**Background**

Amateur pilots race small quadcopters through gates, steering by live video. They already own batteries, propellers, cameras and video transmitters. They need the aircraft itself, with motors, controls and radio receiver fitted. It flies from grass and hard ground, lands roughly and crashes often.

**Goals**

- Motor diagonal 266 mm. Propellers of 127 mm, at least 10 mm clear of the body.
- Full thrust at least 2.5 times the flying weight, with a 190 g battery and a 120 g action camera.
- At most 320 g without battery, propellers, cameras and video transmitter.
- At most a quarter of the rotors' shake at hover reaches the action camera.
- The pilot's camera can be set by hand from level to at least 35 degrees up.
- A hard landing of 25 N on one corner does no damage. The battery connector takes a 40 N push, and the pilot's lens mount 15 N from a finger.
- One broken corner can be replaced without dismantling the other three.

**Constraints**

- 3,000 a year.
- Fits a case compartment of 275 x 275 x 80 mm with the propellers off.
- Battery: three lithium polymer cells, 11.1 V, with an XT60 connector.
- Propeller hubs: 5 mm bore, 6 mm thick.
- Pilot's camera: 19 mm square, with a lens head 17 mm across.
- Action camera: held by a 15 mm strap.
- Video transmitter: its aerial socket needs a 6.5 mm hole.
- Room for a second circuit board on the standard 30.5 mm square of M3 screws.
- The maker is a model-aircraft workshop. It has no carbon-fibre sheet, and moulds have to stay small and simple.

The designer's answer:

**What the loads ask for**

The aircraft may weigh 320 g. I reckon with 312 g: 171 g of frame, 102 g of motors and 39 g of electrics with their leads. Battery and action camera add 310 g, and I allow 40 g for propellers, pilot's camera and transmitter. That makes 662 g, or 6.5 N, so 2.5 times the weight needs 16.2 N, or 4.1 N a rotor. I work with 4.4 N.

At full thrust the aircraft pulls about 2.7 g. I reckon with 3 g, so the action camera presses with 3.6 N and the battery with 5.7 N. Neither sizes the frame. The landing does: 25 N under one motor, some 85 mm out from the body, is a moment of 2.1 N m.

**A narrow body between the propellers**

A square layout with this diagonal puts the motors 188 mm apart and leaves 61 mm between the left and right discs. Posts that carry an upper deck stand 55 mm apart over their outsides, so abreast of the motors they would have only 3 mm each side. I stretch the layout sideways to 208 x 166 mm instead, which keeps the diagonal at 266 mm. The nearest post is 81.7 mm from a motor's axis. Less 63.5 mm of propeller and 2.5 mm of post, 15.7 mm is left.

One plate with four arms would be lighter at the joints, but one broken arm scraps all of it. So each arm is separate, swept 13 degrees, and held by three M3 screws.

The body is three decks. The lower bay, 13 mm high, holds the electronics. The upper bay, 35 mm high and 37 mm wide between the waist posts, holds the battery. The action camera rides above, forward. Bulkheads with tabs close the lower bay at both ends.

**Flat plates without carbon**

Carbon-epoxy would be my first choice for decks and arms, but the maker has none. Aluminium of the same thickness would nearly double some 100 g of plate and take the aircraft past 320 g. Phenolic laminate weighs about as much as carbon-epoxy, doesn't conduct under bare solder joints and lets radio through. It is also much weaker and less stiff, and that shows below. Every plate is routed in one set-up, so all features go straight through, with rounded inside corners.

The arms are 3 mm thick. The worst section under the landing load is at the inner end of two long slots, where 18.6 mm of width remains: 25 N x 76 mm / 27.9 mm³ = 68 MPa, against about 100 MPa for phenolic. Thrust gives only 10 MPa there. Two arms are turned over, so one part serves all four corners. Short slots at the motor accept its 16 and 19 mm screw cross either way round.

The middle deck takes the arms' moments. At 2 mm I estimate that it would bear only 16 N of the 25 N landing, so it is 3 mm thick; the other two are 1.5 mm. Eight long and eight short posts, turned from 6061-T6 and anodised, hold the stack together.

**Guards that are also feet**

The corners hit first, so each motor base sits in a moulded polycarbonate guard with a leg reaching 20 mm below the arm. The guard's octagon points outward and the leg stands under the flat beside that point. This makes the guards handed and costs a second small mould. The motor's four screws also hold the guard. At 0.6 N m they would make plain polycarbonate creep, so each bears on the arm through a flanged aluminium bush.

**Four direct drives**

An ideal 127 mm propeller needs 52 W for 4.4 N. A real one needs nearly twice that, say 96 W, which at 20,000 rpm is 0.046 N m. A 2204 outrunner of 2300 rpm per volt gives 0.00415 N m per ampere: 0.050 N m at 12 A and 0.066 at its 16 A peak. That is enough without a reducer. Two small ball bearings carry the shaft, and a clip under the lower one takes the pull of the rotor.

Two motors turn clockwise and have left-hand M5 studs; the other two are right-hand, so each drive tightens its own nut. Over a 6 mm hub the nut still has 6.3 mm of thread.

**Two cameras on one soft tray**

The action camera is strapped to a tray on four hollow silicone dampers, 7 mm above the top deck. Foam under the camera would be simpler, but its stiffness changes with strap tension. I estimate 16 N/mm for the four. With 125 g of camera and tray that gives 57 Hz, against about 180 Hz from the rotors at hover, so roughly a ninth of the shake passes.

The pilot's lens sits in a ring that hangs from the same tray through a window in the top deck. Ring and hanger are glass-filled nylon. One M2 screw clamps the ring's tongue in a fork: even 100 N of tension gives 100 x 0.2 x 2 faces x 1.8 mm = 72 N mm, against about 5 N mm from a 10 g camera at 3 g. Faces on the fork stop the ring at level and at 40 degrees. A 15 N push on the lens swings it to the level stop, 26 mm below the fork's root: 390 N mm, or about 7 MPa there. The hanger's 2 mm bar is worked harder: each of its two screws pulls about 21 N, 9.5 mm out from the middle pad, which is 200 N mm / 4 mm³ = 50 MPa.

**Current and signals**

Four motors draw 48 A, and 64 A for seconds. The XT60 is rated at 60 A steady. A moulded bridge holds it on the middle deck, bonded over about 120 mm², so 40 N puts 0.33 MPa on the epoxy. Two 14 AWG leads drop through windows to one board that distributes the current and carries the flight controller. It hangs under the middle deck with its parts facing down, so every joint is open until the bottom deck goes on. Its standoffs are tapped through, and longer screws can stand out above as studs for a second board.

A 20 A speed controller is taped under each arm. The motor's leads drop through the arm to it and are held by a cable tie. The receiver's two aerials leave by the rear bulkhead in tubes, nearly square to each other. The motor circuit has no fuse, since a blown one drops the aircraft. A crushed lead is therefore protected only by pulling the plug. That can start a fire. This stays open until the buyer says whether to add a fuse that only a short circuit blows. A printed card, not in the model yet, is to warn the pilot to switch the motors off by radio and then pull the plug after every crash, and to check the leads before plugging in again.

**Building and mending**

The board's standoffs, the plug and its holder go on the middle deck first. The frame is then built upside down on its long posts: arms with their motors, short posts, board, wiring, bulkheads and bottom deck. Turned upright, it gets the battery joints, top deck, tray, lens ring and nuts. The top deck, arms and board are located only by their screws, which suits hand assembly.

To change an arm, two screws come out from above, with a short key in the 33 mm under the top deck. The third comes out through a 6.5 mm hole in the bottom deck. The motor's leads pass through a closed window in the arm, so they have to be unsoldered at the speed controller.

**Check against the brief**

- Diagonal and propeller clearance: met, 266 mm and 15.7 mm, where 10 is asked.
- Thrust: 17.6 N over 6.5 N is 2.7 times the weight; to be tested with the propellers.
- Mass: not shown yet. The pieces add up to about 302 g and the leads to about 10 g, which leaves only 8 g under the limit. The flight board's parts, which aren't drawn, have to be added and the whole weighed.
- Size: met, 243 mm wide, 247 mm long over tray and aerials, 73 mm high, in 275 x 275 x 80 mm.
- Shake at the action camera: about a ninth by calculation; to be tested, since the dampers' stiffness is an estimate.
- Tilt: met, level to 40 degrees, for a camera case up to about 15 mm deep. A deeper one meets the middle deck when tilted up, so the buyer has to be asked for the depth.
- Landing on one corner: a single one holds by calculation, with 68 of about 100 MPa in the arm. A 2 mm middle deck would bear only an estimated 16 N; the same outline in carbon-epoxy, about four times as strong, should bear about 60 N, but the maker has none. At 3 mm the phenolic deck bears 16 N x (3 / 2)² = 36 N, for about 12 g, 1 mm of height and four longer screws. Repeated landings aren't proven: arm, deck and guard have to be tested for them, and thickened if they crack.
- Battery connector, 40 N: met, with 0.33 MPa at the bond, where epoxy on roughened nylon holds 1 MPa or more, and 20 N of shear on each of the holder's two screws, which hold hundreds.
- Lens mount, 15 N: to be tested. Fork and bar hold by calculation, but the dampers' sideways hold is unproven.
- Replacing one corner: met, with three screws at the body, four at the motor and a soldering iron.
- Pilots' own equipment: met for battery plug, propellers, lens, strap and aerial socket. A second board can stand on longer screws, but it takes room in the battery's bay. A 36 mm board leaves about 69 mm of length there, so longer packs don't fit with it. A 190 g pack is usually longer, and then has to be strapped on the top deck behind the tray; its hold and the balance there are to be tested.
- 3,000 a year: open. At 12 aircraft and 120 routed plates a working day, routing and assembly times have to be worked out.
- Moulds: small, for parts up to about 35 mm. The window in each guard's leg needs a side core; the maker has to say whether that is simple enough, or the window must be closed. The tilt screw's holes in lens ring and hanger lie across the mould's opening, so they need side pins or have to be drilled.

The other price of phenolic is stiffness. At 8 GPa an arm bends about 1.7 mm under full thrust, so the flight controller's tuning has to be proved in the air.

design.py (build123d, millimetres) builds the pieces and their assembly, and ends with product, the parts list, where each made piece names the folder of its shop programs. Its other words: bodies: what moves as one, the first standing still; joins: how the copies of a body hold; joints: a tree, each at 0 in the pose drawn; holds_by: the pair that keeps a setting, or hand, or load; stops: copies that meet at the end of a range; cables: drawn only; order: each copy with the way it comes from, and how far; show: about six seconds of the product at work; in_place: wound, tied or threaded where it sits; carries: the load of its use; yearly: how many are made in a year; spec: the ratings, loads, sizes and flows of such a product; drives: what moves each axis; tools: tool points with their payload; balances: it walks, flies, swims or balances. Part 1 of 2:

FILE: design.py
"""Nose toward -y, left side toward +x."""

import math

from build123d import *


# Rotor axes
MOTOR_X, MOTOR_Y = 104, 83
SWEEP = 13  # of each arm from the cross axis
CORNERS = {"front left": (1, -1), "front right": (-1, -1), "rear right": (-1, 1), "rear left": (1, 1)}
BELL_TURNS = (-66, -50, -54, 115)
NUT_TURNS = (30, -18, -44, 25)

# Levels above the floor
DECK_T, MIDDLE_T, ARM_T = 1.5, 3, 3
SHORT_POST, LONG_POST, POST_D, POST_LAND = 10, 35, 5, 1
LONG_WAIST, SHORT_WAIST = 3.8, 4.4
POST_TAP, POST_DRILL = 6.5, 8  # depths at each end of a long post
ARM_Z = 20
BOTTOM_Z = ARM_Z - SHORT_POST - DECK_T
MIDDLE_Z = ARM_Z + ARM_T
TOP_Z = MIDDLE_Z + MIDDLE_T + LONG_POST
TRAY_GAP = 7
TRAY_Z = TOP_Z + DECK_T + TRAY_GAP

# Holes and corners of the routed plates
M3_HOLE, M2_HOLE = 3.2, 2.2
M2_WASHER = (5, 2.2, 0.3)  # outside, bore, thickness
WINDOW_R, OUTLINE_R = 1.2, 3
STRAP_SLOT = 2.5
NOSE_POST, WAIST_POST, ROOT_POST = (14, -111), (21, -6.5), (25, 62)
ROOT_SCREWS = [(29, 53), (27.5, 71)]  # each goes through the middle deck and an arm into a short post
STACK_Y, STACK_PITCH = 2, 30.5  # standard 30.5 mm board pattern

# Top deck: the left half of its outline and of its windows
TOP_OUTLINE = [(23.5, -123.5), (24, -89), (29, -76), (29, -40), (24.5, -28), (24.5, 39.5), (29.5, 45), (29.5, 66.5)]
TOP_WINDOWS = [
    [(10, 60), (22, 38), (25.5, 54), (16.5, 62.5)],
    [(4, 46), (4, 36.5), (14.5, 30), (14, 44.5), (11, 49.5)],
    [(10.5, 24), (2.5, 7), (12, 1), (16, 21)],
    [(6, -5.5), (3.5, -10), (3.5, -20.5), (15, -24), (16.5, -12)],
    [(3, -30.5), (3, -41), (16, -43.5), (13.5, -31)],
    [(3.5, -46.5), (3.5, -62), (18, -68), (18.5, -58), (12, -50.5)],
    [(10.5, -86), (10.5, -99), (19, -104), (19.5, -89)],
]
TOP_SLOTS = [((20.5, 3.5), (20.5, 22)), ((20.5, -15), (20.5, -33.5))]
TOP_SLOT_W = 3
TOP_HOLES = [(58.5, 11), (28, 6), (1, 6)]  # on the centre line: y, diameter
HANGER_WINDOW = [(0, -117), (7.5, -112), (7.5, -92), (0, -86)]

# Middle deck
MIDDLE_OUTLINE = [(0, -123.5), (17.5, -118), (18.5, -83), (29, -82.5), (36, -53), (28, -44), (24.5, -24), (24.5, 28), (27.5, 44),
                  (36.5, 52), (32, 77), (20, 80), (20, 109), (10, 119), (0, 120.5)]
MIDDLE_WINDOWS = [
    [(6, -49.5), (6, -67.5), (18.5, -72.5), (21, -57)],
    [(6, -28), (6, -44.5), (21, -51), (18, -28)],
    [(6, -13), (6, -24), (18.5, -24), (18.5, -20)],
    [(6, 12.5), (6, -7.5), (18, -1), (18, 12.5)],
    [(10.5, 24), (14, 21.5), (19, 24), (19, 28.5), (14, 28.5)],
    [(6, 22), (11.5, 32), (19.5, 32.5), (19.5, 53), (6, 46)],
    [(6, 52), (18, 58), (17.5, 64.5), (6, 64)],
]
NOSE_WINDOW = [(0, -108), (5.5, -103.5), (7, -84), (0, -78)]
SPINE_WINDOW = [(0, 16), (4, 19.5), (0, 23)]
TAIL_WINDOW = [(0, 84), (7, 87), (7, 97), (0, 101)]
MIDDLE_SLOTS = [((13, -85.5), (13, -104)), ((13.5, 94), (13.5, 109))]
SPINE_HOLES = (-47, -8.5)
ANTENNA_Y, ANTENNA_D = 111, 6.5  # for the SMA bulkhead socket of the pilot's video transmitter
TAIL_HOLE = (9.5, 115.5)

# Bottom deck
BOTTOM_OUTLINE = [(27, -83), (33, -70), (35, -51), (25, -39.5), (25, 39.5), (35, 50), (32.5, 73), (27, 83)]
BOTTOM_WINDOWS = [
    [(4, -56), (4, -73), (17, -73), (20, -60)],
    [(4, -24), (4, -50), (20, -44), (20, -32)],
    [(4, -6.5), (4, -20), (11, -17), (11, -10), (22, -9), (22, -6.5)],
    [(4, 11), (4, -3), (21.5, -3), (21.5, 11)],
    [(4, 22), (21.5, 22), (21.5, 38), (15, 53), (4, 48)],
    [(12, 59.5), (19.5, 52), (22, 42), (24.5, 44), (23, 55), (14, 62)],
    [(4, 56), (10, 65), (17, 68), (17, 73), (4, 73)],
]
SERVICE_HOLE = 6.5  # under each arm's third screw, so that an arm is changed with the deck on

# Bulkheads that close the lower bay at both ends
BULKHEAD_Y, BULKHEAD_W = 79, 44
TAB_X, TAB_W, TAB_PLAY = 12.5, 7, 0.2
BULKHEAD_Z = (BOTTOM_Z + DECK_T + MIDDLE_Z - TAB_PLAY) / 2
TAB_RELIEF = 1.6  # at each tab's root, so that the shoulder seats
BULKHEAD_WINDOWS = [(0, 11), (13, 8)]  # centre, width
BULKHEAD_WINDOW_H = 8
BULKHEAD_HOLE_X, BULKHEAD_HOLE_D = 19.5, 2.5

# Camera tray and its dampers
TRAY_OUTLINE = [(11, -115.5), (12, -124), (21.5, -124), (27.5, -114), (23, -70), (12, -70), (10.5, -76), (4, -82)]
TRAY_SLOT = ((17, -83), (17, -102.5))  # takes a 15 mm strap, which passes behind the lens hanger
TRAY_HOLES = [(8, -86.5), (8, -93)]
TRAY_SCREW = (14.5, -107.5)
STAR_Y, STAR_TIP, STAR_ROOT, STAR_R = -104, 10, 3.2, 0.55  # a five-pointed window
DAMPERS = [(17, -118.5), (17, -75.5)]
DAMPER_D, DAMPER_SEAT_D, DAMPER_LIP_D, DAMPER_LIP_H, DAMPER_BORE = 9, 8, 8.5, 2, 3.5
DAMPER_HOLE, DAMPER_NECK = 6, 6.4  # the neck is squeezed in its hole
# In silicone of 40 Shore A the four give 16 N/mm: a 120 g camera bounces at 57 Hz, a third of the rotors' 180 Hz at hover
DAMPER_WALL, DAMPER_MOUTH, DAMPER_BARB_D, DAMPER_BARB_H = 0.9, 4.8, 8, 1.8

# Arm, about its motor's axis: x outward, y toward the nearer end of the body
ARM_SHANK = [(-16.5, 9), (-33, 8.3), (-46, 11.3), (-69, 11.3)]
ARM_ROOT = [(-80, 11.3), (-86, 3), (-86.5, -11), (-82, -18.5)]
ARM_PAD = 14.4  # from the axis to each flat of the octagonal pad
ARM_SLOT_X, ARM_SLOT_Y, ARM_SLOT_L, ARM_SLOT_W = -54.5, 6, 18, 2
TIE_X, TIE_Y, TIE_SLOT = -31.5, 3, (4.5, 2)
LEAD_WINDOW_X, LEAD_WINDOW = -18.5, (8.5, 8)
SHAFT_HOLE = 8  # clears the shaft's end and clip
MOUNT_NARROW, MOUNT_WIDE = 16, 19  # standard 16 x 19 mm M3 motor cross

# Guard, about the motor's axis as the arm; z = 0 is the arm's underside
DRAFT = 1
GUARD_PLAY, GUARD_WALL, GUARD_SKIRT, GUARD_R = 0.2, 1.7, 3.8, 1
GUARD_FLOOR, GUARD_SKIRT_T, GUARD_VENT = 2, 2, 6
# Wall, skirt and leg meet the floor in a radius of half the wall. In the seat it is sunk, and ramps back up to the floor, so that the arm's edge lies clear of it
GUARD_COVE, COVE_SINK, COVE_RAMP = GUARD_WALL / 2, 0.5, 1.2
# Each motor screw (0.6 N m) bears on the arm through a bush whose flange lies flush in the floor, so no preload rests on plastic; an M3 x 8 enters the motor 3 mm
BUSH_D, BUSH_FLANGE_D, BUSH_FLANGE_T, BUSH_RECESS_D = 5, 7, 0.5, 7.2
BUSH_L = GUARD_FLOOR - BUSH_FLANGE_T
GUARD_MOUTH, GUARD_THROAT = -13, 20  # where it ends inboard, and the angle at which it narrows there
SEAT_THROAT = 15  # the seat narrows less, and leaves the arm's shank free
GUARD_RIM, GUARD_SLOPE = 6.2, 14  # height of the rim at the axis, and its rise outward
GUARD_RIM_PLANE = Plane((0, 0, GUARD_RIM), z_dir=Vector(0, 0, 1).rotate(Axis.Y, -GUARD_SLOPE))
GUARD_INNER = ARM_PAD + GUARD_PLAY
GUARD_OUTER = GUARD_INNER + GUARD_WALL
SEAT_LAND = 12.4  # from the axis to each flat of the land that the arm's pad lies on
LEG_TURN, LEG_T, FOOT_R = 22.5, 3, 2  # the leg stands under the flat beside the outermost corner
LEG_OUTLINE = [(6.5, -GUARD_SKIRT), (4, -ARM_Z), (-2.5, -ARM_Z), (-6.5, -15), (-13, -GUARD_SKIRT)]
LEG_WINDOW = [(2.5, -5.5), (0, -15.5), (-4.5, -10), (-4.5, -5.5)]

# Lens ring and its hanger under the tray. The pilot's camera is a 19 mm micro camera, whose M12 lens has a head 17 across
LENS_AT, LENS_TILT, LENS_TILT_MOST = (0, -112, 44.5), 28, 40
RING_D, RING_BORE, RING_DEPTH = 21, 17.3, 5
# The lens is pushed in from behind until the case meets the ring; it spreads the ring on four ribs, which then hold it with about 20 N
RIB_GRIP, RIB_R, RIB_ANGLE, RIB_LEAD_IN = 16.7, 0.8, 20, 1.5
RING_LUG_W, RING_LUG, RING_KEY_W, RING_KEY = 7, 12, 4, 10
PIVOT_UP, PIVOT_R = 15, 2.5
FORK_W, FORK_FRONT, FORK_BACK, FORK_DRAFT = RING_LUG_W, 4.8, 3.5, 0.6
TONGUE_T, FORK_PLAY = 3, 0.06  # the fork's long prongs spring shut on the ring's tongue
BAR_T, BAR_W = 2, 6  # the tray sinks 3.3 mm before this bar meets the screws of the nose posts
INSERT_D = 3  # M2 brass inserts, as long as the bar is thick
PIVOT_Y = LENS_AT[1] + PIVOT_UP * math.sin(math.radians(LENS_TILT)) + RING_DEPTH / 2 * math.cos(math.radians(LENS_TILT))
PIVOT_Z = LENS_AT[2] + PIVOT_UP * math.cos(math.radians(LENS_TILT)) - RING_DEPTH / 2 * math.sin(math.radians(LENS_TILT))

# Standard straight XT60 battery plug with solder cups, and its holder
PLUG_Y, PLUG_W, PLUG_H, PLUG_L, PLUG_CHAMFER = 65.5, 15.8, 8.3, 16, 2.7
PLUG_PITCH, PLUG_PIN, PLUG_SHROUD, PLUG_RECESS_D, PLUG_RECESS = 7.2, 3.5, 8, 5.5, 0.8
CUP_D, CUP_BORE, CUP_L = 4.3, 3.5, 4
SLEEVE_WALL, SLEEVE_PAST = 0.4, 2  # shrunk over each cup and on to its lead
HOLDER_Y, HOLDER_W, HOLDER_H, HOLDER_T = 70.5, 25, 10, 4.5
HOLDER_LEAN = 3  # draft of its front and back, where the mould's halves shut across the opening
HOLDER_BOND = 0.1  # epoxy round the plug's body: 120 mm2 for the 40 N of plugging
HOLDER_SCREW_X, HOLDER_PILOT, HOLDER_PILOT_DEPTH = 10.2, 1.75, 8.2

# 2204 outrunner; z = 0 is its mounting face
MOTOR_D, BASE_FOOT_D, BASE_T, BASE_RIM = 27.9, 23, 3, 4.6
TUBE_D, TUBE_H = 9, 11.5
BEARING_BORE, BEARING_RACE, BEARING_D, BEARING_W, BEARING_Z = 3, 4.3, 7, 3, 1.2  # 683
WASHER_D, WASHER_T, CLIP_D, CLIP_GROOVE, CLIP_T = 4.3, 0.3, 6, 2.3, 0.6
STATOR_D, STATOR_H, STATOR_Z, TEETH = 22, 4, 7, 12
YOKE_D, TOOTH_W, TIP_T, SLOT_MOUTH, COIL_T = 12, 1.6, 0.8, 1.3, 1.5
POLES, MAGNET_W, MAGNET_T, MAGNET_H, AIR_GAP = 14, 4.2, 1.6, 5, 0.2
FLUX_Z, FLUX_H = 5.1, 7.2
FLUX_BORE = STATOR_D + 2 * (AIR_GAP + MAGNET_T)
CAP_RIM, CAP_TOP, CAP_TOP_D, CAP_UNDER = 13.3, 16, 22, 14
HUB_D, HUB_H, SPOKES, SPOKE_W, VENT_IN, VENT_OUT = 9.5, 16.7, 5, 2.6, 5.3, 13.1
LEAD_SLEEVE_AT, LEAD_SLEEVE_L, LEAD_SLOPE = (-13.3, 2), 6, 35  # the three leads leave the base in one sleeve and drop through the arm
STUD_D, STUD_TOP, STUD_THREAD = 5, 29, 8  # M5 x 0.8 propeller stud; over a 6 mm propeller hub the nut has 6.3 mm of it

# Propeller nut, run down to the end of the stud's thread
NUT_Z, NUT_H, NUT_FLANGE_D, NUT_FLANGE_H, NUT_FOOT_D, NUT_DOME_R = 21.3, 12.5, 9.4, 1.4, 7.8, 3.3
NUT_TAP, NUT_DRILL = 8.9, 10.1
NUT_PIN_Z, NUT_PIN_D = 10, 2  # a hardened 2 mm pin gives 0.8 N m, and 800 N on the hub: nine times what the drive needs

# Electrics in the lower bay and under the arms
# The board hangs under the middle deck with its parts facing down, so that every joint and socket lies open until the bottom deck goes on
BOARD_T, BOARD_R = 1.6, 0.8
BOARD_W, BOARD_L, EAR_ROOT, EAR_TIP, EAR_L = 42, 50, 11.8, 10.8, 4.5  # a dovetailed ear at each corner takes the tie of two power leads
STANDOFF_H, STANDOFF_D, STANDOFF_SHANK, STANDOFF_SHANK_L = 4, 5.6, 4.2, 1.5  # tapped through: M3 x 16 screws stand out above as studs for a second board
BOARD_Z = MIDDLE_Z - STANDOFF_H - BOARD_T  # the face with the parts; a USB plug 8.5 thick passes both decks by 1.8
PAD_BATTERY, PAD_PLUS, PAD_MINUS = (6.5, 13.5), (13, 22), (18.5, 22)  # from the board's middle; 2.5 mm of mask or more lies between plus and minus
BATTERY_HOLE, ESC_HOLE = 2.4, 1.5
THROTTLE_X, SOCKET_Y = 7, 21.5  # JST SH sockets at both ends; the receiver's lies between the rear pair
LEAD_TIE_Y = 26.8
ESC_X, ESC_SIZE = -56, (23, 11, 4)  # taped under each arm
RECEIVER_Y, RECEIVER_SIZE = 54, (11, 16, 4)
BATTERY_LEAD, ESC_LEAD, MOTOR_LEAD, SIGNAL_LEAD = 3.5, 2.3, 1.5, 0.8  # silicone wire of 14, 18, 22 and 30 AWG
SIGNAL_PITCH = 1  # standard JST SH
TIE_W, TIE_T, TIE_HEAD = 2.5, 1, (4.7, 5, 3.6)

AERIAL_D, AERIAL_TUBE_D, AERIAL_TUBE_BORE = 1.1, 2.4, 1.5
AERIAL_INSIDE, AERIAL_OUTSIDE, AERIAL_BEND_R, AERIAL_L = 3, 2, 10, 48  # straight each side of the bulkhead's middle, the bend, the straight end
AERIAL_SPREAD, AERIAL_DROOP = 45, 14

UP = (Align.CENTER, Align.CENTER, Align.MIN)
DOWN = (Align.CENTER, Align.CENTER, Align.MAX)


def both(*points):
    """Points of the left side with their twins on the right."""
    return [(side * x, y) for x, y in points for side in (1, -1)]


def whole(half):
    """A symmetric outline from its left half."""
    return half + [(-x, y) for x, y in reversed(half) if x]


def fore_and_aft(*points):
    return [(x, end * y) for x, y in both(*points) for end in (-1, 1)]


def rounded(points, radius):
    """A face with straight edges and rounded corners."""
    area = sum(a[0] * b[1] - b[0] * a[1] for a, b in zip(points, points[1:] + points[:1]))
    face = Face(Wire.make_polygon(points if area > 0 else points[::-1]))
    return face.fillet_2d(radius, face.vertices()) if radius else face


def octagon(flat):
    """Corners of an octagon that points along x, without the inboard one."""
    r = flat / math.cos(math.pi / 8)
    return [(r * math.cos(k * math.pi / 4), r * math.sin(k * math.pi / 4)) for k in range(-3, 4)]


def slope(degrees):
    return math.tan(math.radians(degrees))


def cut_windows(windows):
    for points in windows:
        for side in (1, -1):
            add(rounded([(side * x, y) for x, y in points], WINDOW_R), mode=Mode.SUBTRACT)


def cut_slots(slots, width):
    for (x, y0), (_, y1) in slots:
        with Locations(*both((x, (y0 + y1) / 2))):
            SlotCenterToCenter(abs(y1 - y0), width, rotation=90, mode=Mode.SUBTRACT)


def cut_holes(points, d):
    with Locations(*points):
        Circle(d / 2, mode=Mode.SUBTRACT)


def cut_tab_slots():
    with Locations(*fore_and_aft((TAB_X, BULKHEAD_Y))):
        SlotCenterToCenter(TAB_W + TAB_PLAY, DECK_T + TAB_PLAY, mode=Mode.SUBTRACT)


def on_arm(x, y):
    """A point of the rear left arm's root in the arm's own coordinates."""
    p = Vector(x - MOTOR_X, y - MOTOR_Y).rotate(Axis.Z, -SWEEP)
    return p.X, p.Y


def from_arm(corner, x, y, z, shift=1):
    """A point (or with shift 0 a direction) of that corner's arm in the product's coordinates."""
    p = Vector(x, y).rotate(Axis.Z, SWEEP)
    return [round(corner[0] * (shift * MOTOR_X + p.X), 3), round(corner[1] * (shift * MOTOR_Y + p.Y), 3), z]


def at_motor(corner, z):
    """On that corner's rotor axis, x outward along the arm."""
    side, end = corner
    return Pos(side * MOTOR_X, end * MOTOR_Y, z) * Rot(0, 0, SWEEP * side * end + (180 if side < 0 else 0))


def at_aerial(side):
    """In that side's hole of the rear bulkhead, with x turned outward and a little down."""
    return Pos(side * BULKHEAD_HOLE_X, BULKHEAD_Y, BULKHEAD_Z) * Rot(0, AERIAL_DROOP if side > 0 else 180 - AERIAL_DROOP, 0)


def aerial_path():
    """Point and direction at the tube's mouth, at both ends of its bend and at its tip."""
    back = Vector(0, 1)
    out = back.rotate(Axis.Z, -AERIAL_SPREAD)
    knee = Vector(AERIAL_BEND_R, AERIAL_OUTSIDE) + Vector(-AERIAL_BEND_R, 0).rotate(Axis.Z, -AERIAL_SPREAD)
    return [(back * -AERIAL_INSIDE, back), (back * AERIAL_OUTSIDE, back), (knee, out), (knee + out * AERIAL_L, out)]


LEAD_SLEEVE = Pos(LEAD_SLEEVE_AT[0], 0, LEAD_SLEEVE_AT[1]) * Rot(0, -90 - LEAD_SLOPE, 0)  # on the motor; z along the leads
PLAIN_POSTS = both(NOSE_POST, WAIST_POST)
ROOT_POSTS = fore_and_aft(ROOT_POST)
SHORT_POSTS = fore_and_aft(*ROOT_SCREWS)
STACK_HOLES = [(x, STACK_Y + y) for x, y in fore_and_aft((STACK_PITCH / 2, STACK_PITCH / 2))]
MOUNT_HOLES = [(d / 2 * math.cos(math.radians(a)), d / 2 * math.sin(math.radians(a)))
               for a, d in ((45, MOUNT_NARROW), (135, MOUNT_WIDE), (225, MOUNT_NARROW), (315, MOUNT_WIDE))]


def make_top_deck():
    with BuildPart() as deck:
        with BuildSketch():
            add(rounded(whole(TOP_OUTLINE), OUTLINE_R + 1))
            cut_windows(TOP_WINDOWS)
            add(rounded(whole(HANGER_WINDOW), WINDOW_R), mode=Mode.SUBTRACT)
            cut_slots(TOP_SLOTS, TOP_SLOT_W)
            for y, d in TOP_HOLES:
                cut_holes([(0, y)], d)
            cut_holes(PLAIN_POSTS + ROOT_POSTS, M3_HOLE)
            cut_holes(both(*DAMPERS), DAMPER_HOLE)
        extrude(amount=DECK_T)
    return deck.part


def make_middle_deck():
    with BuildPart() as deck:
        with BuildSketch():
            add(rounded(whole(MIDDLE_OUTLINE), OUTLINE_R))
            cut_windows(MIDDLE_WINDOWS)
            for half in (NOSE_WINDOW, SPINE_WINDOW, TAIL_WINDOW):
                add(rounded(whole(half), WINDOW_R), mode=Mode.SUBTRACT)
            cut_slots(MIDDLE_SLOTS, STRAP_SLOT)
            cut_tab_slots()
            cut_holes(PLAIN_POSTS + ROOT_POSTS + SHORT_POSTS + [(0, y) for y in SPINE_HOLES], M3_HOLE)
            cut_holes(STACK_HOLES, STANDOFF_SHANK)
            cut_holes([(0, ANTENNA_Y)], ANTENNA_D)
            cut_holes(both(TAIL_HOLE), M2_HOLE)
            cut_holes(both((HOLDER_SCREW_X, HOLDER_Y)), M2_HOLE + 0.2)
        extrude(amount=MIDDLE_T)
    return deck.part


def make_bottom_deck():
    with BuildPart() as deck:
        with BuildSketch():
            add(rounded(whole(BOTTOM_OUTLINE), OUTLINE_R))
            cut_windows(BOTTOM_WINDOWS)
            cut_tab_slots()
            cut_holes(SHORT_POSTS, M3_HOLE)
            cut_holes(ROOT_POSTS, SERVICE_HOLE)
        extrude(amount=DECK_T)
    return deck.part


def make_bulkhead():
    height = SHORT_POST + ARM_T - TAB_PLAY
    with BuildPart() as plate:
        with BuildSketch() as outline:
            Rectangle(BULKHEAD_W, height)
            with Locations(*both((TAB_X, 0))):
                Rectangle(TAB_W, height + 2 * DECK_T)
            with Locations(*fore_and_aft(*[(TAB_X + side * (TAB_W + TAB_RELIEF) / 2, height / 2) for side in (1, -1)])):
                Circle(TAB_RELIEF / 2, mode=Mode.SUBTRACT)
            fillet(outline.vertices().filter_by(lambda v: abs(v.Y) > height / 2 + 1), 0.5)  # lead-in of the tabs
            for x, width in BULKHEAD_WINDOWS:
                with Locations(*both((x, 0))):
                    RectangleRounded(width, BULKHEAD_WINDOW_H, WINDOW_R, mode=Mode.SUBTRACT)
            cut_holes(both((BULKHEAD_HOLE_X, 0)), BULKHEAD_HOLE_D)
        extrude(amount=DECK_T)
    return plate.part


def make_camera_tray():
    star = [(r * math.sin(k * math.pi / 5), STAR_Y - r * math.cos(k * math.pi / 5)) for k, r in enumerate((STAR_TIP, STAR_ROOT) * 5)]
    with BuildPart() as tray:
        with BuildSketch():
            add(rounded(whole(TRAY_OUTLINE), OUTLINE_R))
            add(rounded(star, STAR_R), mode=Mode.SUBTRACT)
            cut_slots([TRAY_SLOT], STRAP_SLOT)
            cut_holes(both(*TRAY_HOLES), M3_HOLE)
            cut_holes(both(TRAY_SCREW), M2_HOLE)
            cut_holes(both(*DAMPERS), DAMPER_HOLE)
        extrude(amount=DECK_T)
    return tray.part


def make_arm():
    outline = octagon(ARM_PAD) + ARM_SHANK + ARM_ROOT + [(x, -y) for x, y in reversed(ARM_SHANK)]
    with BuildPart() as arm:
        with BuildSketch():
            add(rounded(outline, OUTLINE_R))
            cut_holes([(0, 0)], SHAFT_HOLE)
            with PolarLocations((MOUNT_NARROW + MOUNT_WIDE) / 4, 4, 45):  # four short slots take the motor's cross either way round
                SlotCenterToCenter((MOUNT_WIDE - MOUNT_NARROW) / 2, M3_HOLE, mode=Mode.SUBTRACT)
            with Locations((LEAD_WINDOW_X, 0)):
                RectangleRounded(*LEAD_WINDOW, 2, mode=Mode.SUBTRACT)
            with Locations((TIE_X, TIE_Y), (TIE_X, -TIE_Y)):
                SlotOverall(*TIE_SLOT, mode=Mode.SUBTRACT)
            with Locations((ARM_SLOT_X, ARM_SLOT_Y), (ARM_SLOT_X, -ARM_SLOT_Y)):
                SlotOverall(ARM_SLOT_L, ARM_SLOT_W, mode=Mode.SUBTRACT)
            cut_holes([on_arm(*p) for p in (ROOT_POST, *ROOT_SCREWS)], M3_HOLE)
        extrude(amount=ARM_T)
    return arm.part


def guard_prism(flat, z_flat, lean, z0, z1, mouth, throat=GUARD_THROAT, radius=GUARD_R):
    """An octagonal body from z0 to z1, cut off inboard at mouth. Its flats lie at flat at height z_flat and lean outward going up."""
    sections = []
    for z in (z0, z1):
        grown = (z - z_flat) * slope(lean)
        corners, x = octagon(flat + grown), mouth - grown
        y = corners[-1][1] - (corners[-1][0] - x) * slope(throat)
        sections.append([Vector(*p, z) for p in (*corners, (x, y), (x, -y))])
    low, high = sections
    sides = [(low[k - 1], low[k], high[k], high[k - 1]) for k in range(len(low))]
    body = Solid(Shell([Face(Wire.make_polygon(points)) for points in (low[::-1], high, *sides)]))
    return body.fillet(radius, upright(body.edges())) if radius else body


def upright(edges):
    return [edge for edge in edges if edge.bounding_box().size.Z > 1]


def guard_outside():
    """The guard's outer flats, from the foot up past the rim."""
    return guard_prism(GUARD_OUTER, 0, DRAFT, -ARM_Z - 1, 2 * GUARD_RIM, GUARD_MOUTH)


def guard_seat():
    """The room for the arm's pad, which runs out through the mouth."""
    mouth, ramp = GUARD_MOUTH - 5, math.degrees(math.atan2(COVE_RAMP, COVE_SINK))
    with BuildPart() as seat:
        add(guard_prism(GUARD_INNER, 0, DRAFT, -COVE_SINK, 2 * GUARD_RIM, mouth, SEAT_THROAT))
        fillet(seat.faces().sort_by(Axis.Z)[0].edges(), GUARD_COVE)
        add(guard_prism(SEAT_LAND, 0, -ramp, -2 * COVE_SINK, 0, mouth, SEAT_THROAT, radius=0), mode=Mode.SUBTRACT)
    return seat.part


def leg_plane(x):
    """Parallel to the leg's flat, x from the motor's axis, seen from outside."""
    out = Vector(1, 0).rotate(Axis.Z, LEG_TURN)
    return Plane(out * x, out.rotate(Axis.Z, 90), out)


def leg_window(length):
    with BuildPart() as window:
        with BuildSketch(leg_plane(GUARD_OUTER - LEG_T - 1)):
            add(rounded(LEG_WINDOW, 0.6))
        extrude(amount=length, taper=-DRAFT)
    return window.part


def motor_mount_holes(hand):
    """The vent and the seats of the four bushes. The motor is the same on every arm, so for the guard that is mirrored (hand -1) they are mirrored beforehand."""
    with BuildPart() as holes:
        Cylinder(GUARD_VENT / 2, GUARD_FLOOR, align=DOWN)
        with Locations(*[(x, hand * y) for x, y in MOUNT_HOLES]):
            Cylinder(BUSH_D / 2, BUSH_L, align=DOWN)
    return holes.part


def guard_body(hand):
    with BuildPart() as below:  # what is open under the skirt: all but the leg
        with Locations((0, 0, -GUARD_SKIRT)):
            Box(4 * GUARD_OUTER, 4 * GUARD_OUTER, ARM_Z, align=DOWN)
        with BuildSketch(leg_plane(0)) as leg:
            add(rounded(LEG_OUTLINE, 0))
            fillet(leg.vertices().filter_by(lambda v: v.Y < -GUARD_SKIRT - 1), FOOT_R)
        extrude(amount=2 * GUARD_OUTER, mode=Mode.SUBTRACT)
    with BuildPart() as hollow:  # room for the screw heads; the leg's flat stays thicker than the skirt
        add(guard_prism(GUARD_OUTER - GUARD_SKIRT_T, -GUARD_FLOOR, -DRAFT, -ARM_Z - 2, -GUARD_FLOOR, GUARD_MOUTH + GUARD_WALL, radius=0))
        back = leg_plane(GUARD_OUTER - LEG_T)
        split(bisect_by=Plane(back.origin - (0, 0, GUARD_FLOOR), z_dir=back.z_dir + (0, 0, slope(DRAFT))), keep=Keep.BOTTOM)
        fillet(upright(hollow.edges()), GUARD_R)
        fillet(hollow.faces().sort_by(Axis.Z)[-1].edges(), GUARD_COVE)
    with BuildPart() as guard:
        add(guard_outside())
        split(bisect_by=GUARD_RIM_PLANE, keep=Keep.BOTTOM)
        add(guard_seat(), mode=Mode.SUBTRACT)
        add(hollow.part, mode=Mode.SUBTRACT)
        add(below.part, mode=Mode.SUBTRACT)
        add(leg_window(LEG_T + 2), mode=Mode.SUBTRACT)
        add(motor_mount_holes(hand), mode=Mode.SUBTRACT)
        with Locations(*[(x, hand * y, -BUSH_L) for x, y in MOUNT_HOLES]):
            Cylinder(BUSH_RECESS_D / 2, BUSH_FLANGE_T, align=DOWN, mode=Mode.SUBTRACT)
    return guard.part


def make_guard_a():
    with BuildPart() as guard:
        add(guard_body(1))
    return guard.part


def make_guard_b():
    with BuildPart() as guard:
        add(mirror(guard_body(-1), Plane.XZ, mode=Mode.PRIVATE))
    return guard.part


def waisted(length, waist):
    """A post that narrows in one arc between a short land at each end."""
    r = POST_D / 2
    with BuildPart() as post:
        with BuildSketch(Plane.XZ):
            with BuildLine():
                Polyline((r, POST_LAND), (r, 0.2), (r - 0.2, 0), (0, 0), (0, length), (r - 0.2, length), (r, length - 0.2), (r, length - POST_LAND))
                ThreePointArc((r, length - POST_LAND), (waist / 2, length / 2), (r, POST_LAND))
            make_face()
        revolve(axis=Axis.Z)
    return post.part


def make_long_post():
    bore = [(0, 0), (1.5, 0), (1.5, POST_TAP), (1.25, POST_TAP), (1.25, POST_DRILL), (0, POST_DRILL + 1.25 / slope(59))]  # M3
    with BuildPart() as post:
        add(waisted(LONG_POST, LONG_WAIST))
        with BuildSketch(Plane.XZ):
            add(rounded(bore, 0))
            add(rounded([(r, LONG_POST - z) for r, z in bore], 0))
        revolve(axis=Axis.Z, mode=Mode.SUBTRACT)
    return post.part


def make_short_post():
    with BuildPart() as post:
        add(waisted(SHORT_POST, SHORT_WAIST))
        Cylinder(1.5, SHORT_POST, align=UP, mode=Mode.SUBTRACT)  # M3
    return post.part


def damper_hollow():
    seat, belly, shoulder = TRAY_GAP / 2, DAMPER_D / 2 - DAMPER_WALL, DAMPER_SEAT_D / 2 - DAMPER_WALL + 0.2
    top, foot = seat + DECK_T + DAMPER_LIP_H, -seat - DECK_T - DAMPER_BARB_H
    with BuildPart() as hollow:
        with BuildSketch(Plane.XZ):
            with BuildLine():
                Polyline((shoulder, seat - DAMPER_WALL), (DAMPER_BORE / 2, seat), (DAMPER_BORE / 2, top), (0, top), (0, foot),
                         (DAMPER_MOUTH / 2, foot), (DAMPER_MOUTH / 2, -seat), (shoulder, DAMPER_WALL - seat))
                ThreePointArc((shoulder, DAMPER_WALL - seat), (belly, 0), (shoulder, seat - DAMPER_WALL))
            make_face()
        revolve(axis=Axis.Z)
    return hollow.part


def make_damper():
    """A thin-walled barrel about its own middle. Its tapered barb leads it through the tray, on which the lip stays, and then buttons through the top deck."""
    seat, neck, shoulder = TRAY_GAP / 2, DAMPER_NECK / 2, DAMPER_SEAT_D / 2
    lip = seat + DECK_T
    top, foot = lip + DAMPER_LIP_H, -lip - DAMPER_BARB_H
    with BuildPart() as damper:
        with BuildSketch(Plane.XZ) as section:
            with BuildLine():
                Polyline((shoulder, seat), (neck, seat), (neck, lip), (DAMPER_LIP_D / 2, lip), (DAMPER_LIP_D / 2, top), (0, top), (0, foot), (DAMPER_HOLE / 2 - 0.2, foot),
                         (DAMPER_BARB_D / 2, -lip - 0.5), (DAMPER_BARB_D / 2, -lip), (neck, -lip), (neck, -seat), (shoulder, -seat))
                ThreePointArc((shoulder, -seat), (DAMPER_D / 2, 0), (shoulder, seat))
            make_face()
            fillet(section.vertices().group_by(Axis.Y)[-1].sort_by(Axis.X)[-1], 0.7)
        revolve(axis=Axis.Z)
        add(damper_hollow(), mode=Mode.SUBTRACT)
    return damper.part


def lens_ring_bore():
    with BuildPart() as rib:
        with BuildSketch(Plane.XZ):
            add(rounded([(0, 0), (RIB_R, 0), (RIB_R - (RING_DEPTH - RIB_LEAD_IN) * slope(DRAFT / 2), RIB_LEAD_IN - RING_DEPTH), (RIB_R / 3, -RING_DEPTH), (0, -RING_DEPTH)], 0))
        revolve(axis=Axis.Z)
    with BuildPart() as bore:
        with Locations((0, 0, -RING_DEPTH)):
            Cone(RING_BORE / 2 + RING_DEPTH * slope(DRAFT), RING_BORE / 2, RING_DEPTH, align=UP)
        with BuildSketch(Plane.XY.offset(-RING_DEPTH)):  # keyways for the ribs of the camera's barrel
            RectangleRounded(RING_KEY_W, 2 * RING_KEY, 0.5)
        extrude(amount=RING_DEPTH, taper=DRAFT)
        for start in (-RIB_ANGLE, RIB_ANGLE):
            with PolarLocations(RIB_GRIP / 2 + RIB_R, 2, start):
                add(rib.part, mode=Mode.SUBTRACT)
    return bore.part


def make_lens_ring():
    """The camera looks along +z; y is up."""
    with BuildPart() as ring:
        with Locations((0, 0, -RING_DEPTH)):
            Cone(RING_D / 2 + RING_DEPTH * slope(DRAFT), RING_D / 2, RING_DEPTH, align=UP)
        with BuildSketch(Plane.XY.offset(-RING_DEPTH)):
            RectangleRounded(RING_LUG_W, 2 * RING_LUG, 0.6)
        extrude(amount=RING_DEPTH, taper=DRAFT)
        with BuildSketch(Plane.YZ):  # the tongue
            with Locations(((RING_LUG - 1 + PIVOT_UP) / 2, -RING_DEPTH / 2)):
                Rectangle(PIVOT_UP - RING_LUG + 1, RING_DEPTH)
            with Locations((PIVOT_UP, -RING_DEPTH / 2)):
                Circle(PIVOT_R)
                Circle(M2_HOLE / 2, mode=Mode.SUBTRACT)
        extrude(amount=TONGUE_T / 2, both=True)
        add(lens_ring_bore(), mode=Mode.SUBTRACT)
    return ring.part


def make_lens_hanger():
    """z = 0 bears on the tray; the fork hangs at the origin. Its ends meet the ring's lug when that is level and at its greatest tilt."""
    drop, bar_y = TRAY_Z - PIVOT_Z, TRAY_SCREW[1] - PIVOT_Y
    end = PIVOT_UP - RING_LUG + RING_DEPTH / 2 * slope(DRAFT)

    def land(tilt, y):
        """Where the lug's drafted face lies at that tilt."""
        a = math.radians(tilt - DRAFT)
        return y, -drop - (end + y * math.sin(a)) / math.cos(a)

    with BuildPart() as hanger:
        with BuildSketch() as bar:
            with Locations((0, bar_y)):
                SlotCenterToCenter(2 * TRAY_SCREW[0], BAR_W)
            with Locations((0, (bar_y + FORK_BACK + 1.5) / 2)):
                RectangleRounded(FORK_W + 3, FORK_BACK + 1.5 - bar_y, 1)
            cut_holes(both((TRAY_SCREW[0], bar_y)), INSERT_D)
        extrude(amount=-BAR_T)
        with BuildSketch(Plane.YZ):
            add(rounded([land(LENS_TILT_MOST, -end * math.sin(math.radians(LENS_TILT_MOST))), land(LENS_TILT_MOST, -FORK_FRONT),
                         (-FORK_FRONT - 0.3, -BAR_T), (FORK_BACK + 0.3, -BAR_T), land(0, FORK_BACK), land(0, 0)], 0))
            cut_holes([(0, -drop)], M2_HOLE)
        extrude(amount=FORK_W / 2 + 1, both=True)
        with BuildSketch(Plane.XZ):  # the drafted flanks and slot
            flank = [(FORK_W / 2 + (z + drop) * slope(FORK_DRAFT), z) for z in (-BAR_T, -2 * drop)]
            for side in (1, -1):
                add(rounded([(side * x, z) for x, z in (*flank, (FORK_W, -2 * drop), (FORK_W, -BAR_T))], 0))
            add(rounded(whole([((TONGUE_T + FORK_PLAY) / 2 - (z + drop) * slope(FORK_DRAFT), z) for z in (-BAR_T, -2 * drop)]), 0))
        extrude(amount=2 * FORK_FRONT, both=True, mode=Mode.SUBTRACT)
        prongs = hanger.faces().filter_by(lambda face: face.center().Z < -BAR_T - 1).edges()
        fillet(prongs.group_by(Axis.Z)[-1], 0.6)
    return hanger.part


def holder_outside():
    with BuildPart() as block:
        for z in (0, HOLDER_H):  # its width and thickness hold at half its height
            with BuildSketch(Plane.XY.offset(z)):
                RectangleRounded(HOLDER_W + (HOLDER_H - 2 * z) * slope(DRAFT), HOLDER_T + (HOLDER_H - 2 * z) * slope(HOLDER_LEAN), 0.8)
        loft(ruled=True)
    return block.part


def make_plug_holder():
    """A bridge over the XT60's body, which it holds down on the deck."""
    foot = PLUG_W / 2 + HOLDER_BOND + 0.1
    side = foot - PLUG_H * slope(DRAFT)
    with BuildPart() as holder:
        add(holder_outside())
        chamfer(holder.edges().group_by(Axis.Z)[-1], 0.3)
        with BuildSketch(Plane.XZ):
            add(rounded([(-foot, 0), (foot, 0), (foot - (PLUG_H - PLUG_CHAMFER) * slope(DRAFT), PLUG_H - PLUG_CHAMFER), (foot - PLUG_CHAMFER - HOLDER_BOND, PLUG_H), (-side, PLUG_H)], 0))
        extrude(amount=HOLDER_T, both=True, mode=Mode.SUBTRACT)
        with Locations(*both((HOLDER_SCREW_X, 0))):
            Cylinder(HOLDER_PILOT / 2, HOLDER_PILOT_DEPTH, align=UP, mode=Mode.SUBTRACT)
            Cone(M2_HOLE / 2 + 0.1, HOLDER_PILOT / 2, 0.5, align=UP, mode=Mode.SUBTRACT)  # lead-in
    return holder.part


def make_propeller_nut():
    shoulder = NUT_H - NUT_DOME_R
    with BuildPart() as nut:
        with BuildSketch(Plane.XZ):
            with BuildLine():
                Polyline((0, NUT_H), (0, NUT_DRILL + 2.1 / slope(59)), (2.1, NUT_DRILL), (2.1, NUT_TAP), (STUD_D / 2, NUT_TAP), (STUD_D / 2, 0),
                         (NUT_FLANGE_D / 2, 0), (NUT_FLANGE_D / 2, NUT_FLANGE_H / 2), (NUT_FOOT_D / 2, NUT_FLANGE_H + 0.3), (NUT_DOME_R, shoulder))
                RadiusArc((NUT_DOME_R, shoulder), (0, NUT_H), -NUT_DOME_R)
            make_face()
        revolve(axis=Axis.Z)
        with Locations((0, 0, NUT_PIN_Z)):
            Cylinder(NUT_PIN_D / 2, NUT_FLANGE_D, rotation=(0, 90, 0), mode=Mode.SUBTRACT)
    return nut.part


def make_flight_board():
    """Its parts stand on the top face; it is fitted turned over, with its -y end toward the tail."""
    end = [(EAR_ROOT, BOARD_L / 2), (EAR_TIP, BOARD_L / 2 + EAR_L), (BOARD_W / 2, BOARD_L / 2 + EAR_L)]
    with BuildPart() as board:
        with BuildSketch():
            add(rounded(whole(end + [(x, -y) for x, y in reversed(end)]), BOARD_R))
            cut_holes([(x, y - STACK_Y) for x, y in STACK_HOLES], M3_HOLE)
            cut_holes(both((PAD_BATTERY[0], -PAD_BATTERY[1])), BATTERY_HOLE)
            cut_holes(fore_and_aft(PAD_PLUS, PAD_MINUS), ESC_HOLE)
        extrude(amount=BOARD_T)
    return board.part


# The motor, bought as a unit

def make_motor_base():
    with BuildPart() as base:
        with BuildSketch(Plane.XZ):
            add(rounded([(BEARING_D / 2, 0), (BASE_FOOT_D / 2, 0), (MOTOR_D / 2, BASE_T), (MOTOR_D / 2, BASE_RIM - 0.5), (MOTOR_D / 2 - 0.5, BASE_RIM),
                         (FLUX_BORE / 2 - 0.5, BASE_RIM), (STATOR_D / 2, BASE_T), (TUBE_D / 2 + 0.6, BASE_T), (TUBE_D / 2 + 0.6, STATOR_Z),
                         (TUBE_D / 2, STATOR_Z), (TUBE_D / 2, TUBE_H), (BEARING_D / 2, TUBE_H), (BEARING_D / 2, TUBE_H - BEARING_W),
                         (BEARING_D / 2 - 0.5, TUBE_H - BEARING_W), (BEARING_D / 2 - 0.5, BEARING_Z + BEARING_W), (BEARING_D / 2, BEARING_Z + BEARING_W)], 0))
        revolve(axis=Axis.Z)
        with BuildSketch():  # cooling windows between the four screws; the leads leave by the inboard one
            with PolarLocations(9.3, 4):
                RectangleRounded(5, 6, 2)
            with Locations((-12, 0)):
                Rectangle(6, 5.6)
        extrude(amount=BASE_T + 0.4, mode=Mode.SUBTRACT)
        with Locations(*MOUNT_HOLES):
            Cylinder(1.5, BASE_RIM, align=UP, mode=Mode.SUBTRACT)
    return base.part


def make_stator_core():
    with BuildPart() as core:
        with BuildSketch(Plane.XY.offset(STATOR_Z)):
            Circle(STATOR_D / 2)
            Circle(STATOR_D / 2 - TIP_T, mode=Mode.SUBTRACT)
            with PolarLocations(STATOR_D / 2, TEETH, 180 / TEETH):
                Rectangle(4 * TIP_T, SLOT_MOUTH, mode=Mode.SUBTRACT)
            with PolarLocations((STATOR_D - TIP_T) / 4, TEETH):
                Rectangle((STATOR_D - TIP_T) / 2, TOOTH_W)
            Circle(YOKE_D / 2)
            Circle(TUBE_D / 2, mode=Mode.SUBTRACT)
        extrude(amount=STATOR_H)
    return core.part


def make_winding():
    """Twelve coils and the ring of their cross-overs."""
    root, tip = YOKE_D / 2 + 0.1, STATOR_D / 2 - TIP_T - 0.35
    middle = STATOR_Z + STATOR_H / 2
    with BuildPart() as coil:
        for x, wide in ((root, TOOTH_W + 1.3), (tip, TOOTH_W + 2 * COIL_T)):
            with BuildSketch(Plane.YZ.offset(x)):
                with Locations((0, middle)):
                    RectangleRounded(wide, STATOR_H + 2 * COIL_T, 1.3)
        loft()
        with Locations((0, 0, middle)):
            Box(STATOR_D, TOOTH_W, STATOR_H, mode=Mode.SUBTRACT)
    with BuildPart() as winding:
        with PolarLocations(0, TEETH):
            add(coil.part)
        with BuildSketch(Plane.XY.offset(STATOR_Z - COIL_T + 0.4)):
            Circle(root + 0.8)
            Circle(root - 0.5, mode=Mode.SUBTRACT)
        extrude(amount=0.8)
    return winding.part


def ring(outside, bore, height, z=0):
    with BuildPart() as part:
        with BuildSketch(Plane.XY.offset(z)):
            Circle(outside / 2)
            Circle(bore / 2, mode=Mode.SUBTRACT)
        extrude(amount=height)
    return part.part


def make_flux_ring():
    return ring(MOTOR_D, FLUX_BORE, FLUX_H, FLUX_Z)


def make_magnet():
    with BuildPart() as magnet:
        with BuildSketch(Plane.XY.offset(STATOR_Z + (STATOR_H - MAGNET_H) / 2)):
            Circle(FLUX_BORE / 2)
            Circle(FLUX_BORE / 2 - MAGNET_T, mode=Mode.SUBTRACT)
            Rectangle(FLUX_BORE, MAGNET_W, align=(Align.MIN, Align.CENTER), mode=Mode.INTERSECT)
        extrude(amount=MAGNET_H)
    return magnet.part


def make_bell_cap():
    joint, boss = FLUX_Z + FLUX_H, TUBE_H + WASHER_T
    with BuildPart() as cap:
        with BuildSketch(Plane.XZ):
            add(rounded([(BEARING_BORE / 2, boss), (WASHER_D / 2, boss), (HUB_D / 2 - 1, CAP_UNDER - 1), (HUB_D / 2, CAP_UNDER), (CAP_TOP_D / 2 - 0.5, CAP_UNDER),
                         (FLUX_BORE / 2 - 0.8, joint), (FLUX_BORE / 2 - 0.8, joint - 0.7), (FLUX_BORE / 2, joint - 0.7), (FLUX_BORE / 2, joint),
                         (MOTOR_D / 2, joint), (MOTOR_D / 2, CAP_RIM - 0.4), (MOTOR_D / 2 - 0.7, CAP_RIM + 0.3), (CAP_TOP_D / 2 + 0.5, CAP_TOP),
                         (CAP_TOP_D / 2 - 1.5, CAP_TOP), (CAP_TOP_D / 2 - 2.2, CAP_TOP - 0.6), (HUB_D / 2 + 0.5, CAP_TOP - 0.6), (HUB_D / 2, CAP_TOP),
                         (HUB_D / 2, HUB_H - 0.3), (HUB_D / 2 - 0.3, HUB_H), (STUD_D / 2, HUB_H), (STUD_D / 2, STUD_TOP - 0.5), (STUD_D / 2 - 0.5, STUD_TOP),
                         (0, STUD_TOP), (0, HUB_H), (BEARING_BORE / 2, HUB_H)], 0))
        revolve(axis=Axis.Z)
        with BuildSketch(Plane.XY.offset(joint + 0.3)) as vents:
            Circle(VENT_OUT)
            Circle(VENT_IN, mode=Mode.SUBTRACT)
            with PolarLocations(VENT_OUT / 2 + 1, SPOKES):
                Rectangle(VENT_OUT, SPOKE_W, mode=Mode.SUBTRACT)
            fillet(vents.vertices().filter_by(lambda v: math.hypot(v.X, v.Y) > VENT_IN + 1), 2.6)
            fillet(vents.vertices().filter_by(lambda v: math.hypot(v.X, v.Y) < VENT_IN + 0.01), 1)
        extrude(amount=HUB_H, mode=Mode.SUBTRACT)
    return cap.part


def make_motor_shaft():
    groove = BEARING_Z - WASHER_T - CLIP_T
    with BuildPart() as shaft:
        with Locations((0, 0, groove - 0.8)):
            Cylinder(BEARING_BORE / 2, HUB_H - groove + 0.8, align=UP)
        chamfer(shaft.edges().filter_by(GeomType.CIRCLE), 0.3)
        add(ring(BEARING_D, CLIP_GROOVE, CLIP_T, groove), mode=Mode.SUBTRACT)
    return shaft.part


def make_shaft_clip():
    with BuildPart() as clip:
        with BuildSketch(Plane.XY.offset(BEARING_Z - WASHER_T - CLIP_T)):
            Circle(CLIP_D / 2)
            Circle(CLIP_GROOVE / 2, mode=Mode.SUBTRACT)
            Rectangle(CLIP_D, CLIP_GROOVE - 0.4, align=(Align.MIN, Align.CENTER), mode=Mode.SUBTRACT)
        extrude(amount=CLIP_T)
    return clip.part


def make_lead_sleeve():
    inside = (3 * MOTOR_LEAD + 0.3, MOTOR_LEAD + 0.1)
    with BuildPart() as sleeve:
        with BuildSketch():
            SlotOverall(inside[0] + 0.6, inside[1] + 0.6, rotation=90)
            SlotOverall(*inside, rotation=90, mode=Mode.SUBTRACT)
        extrude(amount=LEAD_SLEEVE_L)
    return sleeve.part


# Other bought parts

def make_battery_plug():
    """XT60, male; its shroud opens to +y, and the flat side (-x) is plus."""
    def profile(inset):
        w, c = PLUG_W / 2 - inset, PLUG_CHAMFER - inset / 2
        return rounded([(-w, inset), (w - c, inset), (w, inset + c), (w, PLUG_H - inset - c), (w - c, PLUG_H - inset), (-w, PLUG_H - inset)], 0.7)
    with BuildPart() as plug:
        with BuildSketch(Plane.XZ):
            add(profile(0))
        extrude(amount=-PLUG_L)
        with BuildSketch(Plane.XZ.offset(-PLUG_L)):
            add(profile(0.8))
        extrude(amount=PLUG_SHROUD, mode=Mode.SUBTRACT)
        with Locations(*[(x, 0, PLUG_H / 2) for x, _ in both((PLUG_PITCH / 2, 0))]):
            Cylinder(PLUG_RECESS_D / 2, 2 * PLUG_RECESS, rotation=(90, 0, 0), mode=Mode.SUBTRACT)
        with Locations(*both((PLUG_PITCH / 2, 0))):
            add(make_plug_contact(), mode=Mode.SUBTRACT)
    return plug.part


def on_contact(section):
    """A section (radius, y) turned about the axis of a contact."""
    with BuildPart() as part:
        with BuildSketch(Plane.XY.offset(PLUG_H / 2)):
            add(rounded(section, 0))
        revolve(axis=Axis((0, 0, PLUG_H / 2), (0, 1, 0)))
    return part.part


def make_plug_contact():
    pin, cup, tip = PLUG_PIN / 2, CUP_D / 2, PLUG_L - 1
    return on_contact([(0, 0), (CUP_BORE / 2, 0), (CUP_BORE / 2, -CUP_L), (cup, -CUP_L), (cup, PLUG_RECESS), (pin, PLUG_RECESS), (pin, tip - 0.7), (pin - 0.7, tip), (0, tip)])


def make_contact_sleeve():
    inside = [(CUP_D / 2, PLUG_RECESS), (CUP_D / 2, -CUP_L), (BATTERY_LEAD / 2, -CUP_L - SLEEVE_PAST / 2), (BATTERY_LEAD / 2, -CUP_L - SLEEVE_PAST)]
    return on_contact(inside + [(r + SLEEVE_WALL, y) for r, y in reversed(inside)])


def make_guard_bush():
    """Its shank stands on z = 0 and its flange lies below."""
    with BuildPart() as bush:
        Cylinder(BUSH_D / 2, BUSH_L, align=UP)
        chamfer(bush.edges().sort_by(Axis.Z)[-1], 0.1)
        Cylinder(BUSH_FLANGE_D / 2, BUSH_FLANGE_T, align=DOWN)
        Cylinder(M3_HOLE / 2, 4 * BUSH_L, mode=Mode.SUBTRACT)
    return bush.part


def make_aerial_tube():
    (mouth, back), (heel, _), (knee, _), (tip, _) = aerial_path()
    with BuildPart() as tube:
        with BuildLine():
            Line(mouth, heel)
            TangentArc(heel, knee, tangent=back)
            Line(knee, tip)
        with BuildSketch(Plane(mouth, z_dir=back)):
            Circle(AERIAL_TUBE_D / 2)
            Circle(AERIAL_TUBE_BORE / 2, mode=Mode.SUBTRACT)
        sweep()
    return tube.part


def sleeved(size):
    """A small board in its shrink sleeve, hanging from z = 0."""
    with BuildPart() as unit:
        Box(*size, align=DOWN)
        fillet(unit.edges(), 0.8)
    return unit.part

def closed_tie(width, plate, lead):
    """Closed over a plate (from z = 0 up) and the leads that run along x beneath it."""
    inside = (width, plate + lead)
    with BuildPart() as tie:
        with BuildSketch(Plane.YZ):
            with Locations((0, plate - inside[1] / 2)):
                RectangleRounded(inside[0] + 2 * TIE_T, inside[1] + 2 * TIE_T, TIE_T)
                Rectangle(*inside, mode=Mode.SUBTRACT)
        extrude(amount=TIE_W / 2, both=True)
        with Locations((0, 0, -lead)):
            Box(*TIE_HEAD, align=DOWN)
        fillet(tie.edges().group_by(Axis.Z)[0], 1.2)
    return tie.part


def make_standoff():
    """Its knurled shank stands on z = 0 and its body hangs below."""
    with BuildPart() as standoff:
        Cylinder(STANDOFF_SHANK / 2, STANDOFF_SHANK_L, align=UP)
        chamfer(standoff.edges().sort_by(Axis.Z)[-1], 0.3)
        Cylinder(STANDOFF_D / 2, STANDOFF_H, align=DOWN)
        Cylinder(1.5, 4 * STANDOFF_H, mode=Mode.SUBTRACT)  # M3
    return standoff.part


def screw(d, length, head_d, head_h, key=0, point=0.36):
    """A round-headed screw: with a hexagon socket of that key, or else a cross recess."""
    with BuildPart() as part:
        with BuildSketch(Plane.XZ):
            with BuildLine():
                rim, crown = (0.25, head_d * 0.22) if key else (head_h * 0.45, head_d * 0.3)
                Polyline((crown, head_h), (0, head_h), (0, -length), (max(d / 2 - point, 0.2), -length), (d / 2, point - length), (d / 2, 0), (head_d / 2, 0), (head_d / 2, rim))
                RadiusArc((head_d / 2, rim), (crown, head_h), -head_d * 0.55)
            make_face()
        revolve(axis=Axis.Z)
        with BuildSketch(Plane.XY.offset(head_h)):
            if key:
                RegularPolygon(key / 2, 6, major_radius=False)
            else:
                Rectangle(d, d / 4)
                Rectangle(d / 4, d)
        extrude(amount=-0.65 * head_h, mode=Mode.SUBTRACT)
    return part.part


def lock_nut(d, flats, height, collar):
    with BuildPart() as nut:
        with BuildSketch():
            RegularPolygon(flats / 2, 6, major_radius=False)
        extrude(amount=height)
        Cylinder(flats / 2 - 0.2, height + collar, align=UP)
        Cylinder(d / 2, 4 * height, mode=Mode.SUBTRACT)
    return nut.part


if __name__ == "__main__":
    corners = list(CORNERS.values())
    same_hand, other_hand = corners[1::2], corners[0::2]
    arm, guard_a, guard_b, damper = make_arm(), make_guard_a(), make_guard_b(), make_damper()
    long_post, short_post, bulkhead, nut = make_long_post(), make_short_post(), make_bulkhead(), make_propeller_nut()
    m3 = {length: screw(3, length, 5.7, 1.65, key=2) for length in (5, 6, 8, 10)}
    m2 = {length: screw(2, length, 4, 1.6, point=0.24) for length in (4, 12)}
    tapping = screw(2.2, 9.5, 4.2, 1.83, point=1.76)
    m2_nut, m2_washer, insert, bush = lock_nut(2, 4, 1.6, 0.6), ring(*M2_WASHER), ring(INSERT_D, 2, BAR_T, -BAR_T), make_guard_bush()
    base, core, winding, flux, magnet = make_motor_base(), make_stator_core(), make_winding(), make_flux_ring(), make_magnet()
    cap, shaft, clip, washer = make_bell_cap(), make_motor_shaft(), make_shaft_clip(), ring(WASHER_D, BEARING_BORE, WASHER_T)
    outer_race, inner_race = ring(BEARING_D, BEARING_RACE + 0.1, BEARING_W), ring(BEARING_RACE, BEARING_BORE, BEARING_W)
    contact, sleeve, lead_sleeve, aerial_tube = make_plug_contact(), make_contact_sleeve(), make_lead_sleeve(), make_aerial_tube()
    esc, standoff = sleeved(ESC_SIZE), make_standoff()
    ear_inner = EAR_ROOT + (EAR_TIP - EAR_ROOT) * (LEAD_TIE_Y + TIE_W / 2 - BOARD_L / 2) / EAR_L
    arm_tie, lead_tie = closed_tie(2 * TIE_Y - TIE_T, ARM_T, MOTOR_LEAD), closed_tie(BOARD_W / 2 - ear_inner, BOARD_T, ESC_LEAD)
    motors = [at_motor(c, MIDDLE_Z) for c in corners]
    bells = [Pos(m.position) * Rot(0, 0, turn) for m, turn in zip(motors, BELL_TURNS)]
    nuts = [Pos(m.position) * Pos(0, 0, NUT_Z) * Rot(0, 0, turn) for m, turn in zip(motors, NUT_TURNS)]
    cw, ccw = slice(0, 4, 2), slice(1, 4, 2)
    races = (BEARING_Z, TUBE_H - BEARING_W)
    under = Rot(180, 0, 0)
    deck_top, plug = MIDDLE_Z + MIDDLE_T, Pos(0, PLUG_Y, MIDDLE_Z + MIDDLE_T)

    assembly = Compound(children=[
        Pos(0, 0, MIDDLE_Z) * make_middle_deck(),  # Middle deck-1
        Pos(0, 0, TOP_Z) * make_top_deck(),  # Top deck-1
        Pos(0, 0, BOTTOM_Z) * make_bottom_deck(),  # Bottom deck-1
        Pos(0, 0, TRAY_Z) * make_camera_tray(),  # Camera tray-1
        *[(at_motor(c, ARM_Z) if c in same_hand else at_motor(c, MIDDLE_Z) * under) * arm for c in corners],  # Arm
        *[Pos(0, y + DECK_T / 2, BULKHEAD_Z) * Rot(90, 0, 0) * bulkhead for y in (-BULKHEAD_Y, BULKHEAD_Y)],  # Bulkhead
        *[at_motor(c, ARM_Z) * guard_a for c in same_hand],  # Guard A
        *[at_motor(c, ARM_Z) * guard_b for c in other_hand],  # Guard B
        *[Pos(x, y, deck_top) * long_post for x, y in PLAIN_POSTS + ROOT_POSTS],  # Long post
        *[Pos(x, y, BOTTOM_Z + DECK_T) * short_post for x, y in SHORT_POSTS],  # Short post
        *[Pos(x, y, TRAY_Z - TRAY_GAP / 2) * damper for x, y in both(*DAMPERS)],  # Damper
        Pos(0, PIVOT_Y, TRAY_Z) * make_lens_hanger(),  # Lens hanger-1
        Pos(*LENS_AT) * Rot(90 - LENS_TILT, 0, 0) * make_lens_ring(),  # Lens ring-1
        Pos(0, HOLDER_Y, deck_top) * make_plug_holder(),  # Plug holder-1
        plug * make_battery_plug(),  # Battery plug-1
        *[plug * Pos(x, y) * contact for x, y in both((PLUG_PITCH / 2, 0))],  # Plug contact
        *[plug * Pos(x, y) * sleeve for x, y in both((PLUG_PITCH / 2, 0))],  # Contact sleeve
        *[Pos(x, y, TOP_Z + DECK_T) * m3[6] for x, y in PLAIN_POSTS + ROOT_POSTS],  # Deck screw
        *[Pos(x, y, MIDDLE_Z) * under * m3[8] for x, y in PLAIN_POSTS],  # Post screw
        *[Pos(x, y, deck_top) * m3[10] for x, y in SHORT_POSTS],  # Arm screw
        *[Pos(side * ROOT_POST[0], end * ROOT_POST[1], ARM_Z) * under * m3[10] for side, end in corners],  # Arm screw
        *[Pos(x, y, BOTTOM_Z) * under * m3[5] for x, y in SHORT_POSTS],  # Bottom screw
        *[at_motor(c, ARM_Z - BUSH_L) * Pos(x, y) * bush for c in corners for x, y in MOUNT_HOLES],  # Guard bush
        *[at_motor(c, ARM_Z - GUARD_FLOOR) * Pos(x, y) * under * m3[8] for c in corners for x, y in MOUNT_HOLES],  # Motor screw
        *[Pos(x, y, TRAY_Z + DECK_T) * m2[4] for x, y in both(TRAY_SCREW)],  # Tray screw
        *[Pos(x, y, TRAY_Z) * insert for x, y in both(TRAY_SCREW)],  # Hanger insert
        *[Pos(side * FORK_W / 2, PIVOT_Y, PIVOT_Z) * Rot(0, side * 90, 0) * m2_washer for side in (1, -1)],  # Tilt washer
        Pos(FORK_W / 2 + M2_WASHER[2], PIVOT_Y, PIVOT_Z) * Rot(0, 90, 0) * m2[12],  # Tilt screw-1
        Pos(-FORK_W / 2 - M2_WASHER[2], PIVOT_Y, PIVOT_Z) * Rot(0, -90, 0) * m2_nut,  # Tilt nut-1
        *[Pos(x, y, MIDDLE_Z) * under * tapping for x, y in both((HOLDER_SCREW_X, HOLDER_Y))],  # Holder screw
        *[m * base for m in motors[ccw]],  # Motor base
        *[m * core for m in motors[ccw]],  # Stator core
        *[m * winding for m in motors[ccw]],  # Stator winding
        *[m * LEAD_SLEEVE * lead_sleeve for m in motors[ccw]],  # Lead sleeve
        *[m * Pos(0, 0, z) * outer_race for m in motors[ccw] for z in races],  # Bearing outer ring
        *[b * Pos(0, 0, z) * inner_race for b in bells[ccw] for z in races],  # Bearing inner ring
        *[b * Pos(0, 0, z) * washer for b in bells[ccw] for z in (BEARING_Z - WASHER_T, TUBE_H)],  # Shaft washer
        *[b * clip for b in bells[ccw]],  # Shaft clip
        *[b * shaft for b in bells[ccw]],  # Motor shaft
        *[b * cap for b in bells[ccw]],  # Bell cap
        *[b * flux for b in bells[ccw]],  # Flux ring
        *[b * Rot(0, 0, 360 * k / POLES) * magnet for b in bells[ccw] for k in range(POLES)],  # Rotor magnet
        *[m * base for m in motors[cw]],  # Clockwise motor base
        *[m * core for m in motors[cw]],  # Clockwise stator core
        *[m * winding for m in motors[cw]],  # Clockwise stator winding
        *[m * LEAD_SLEEVE * lead_sleeve for m in motors[cw]],  # Clockwise lead sleeve
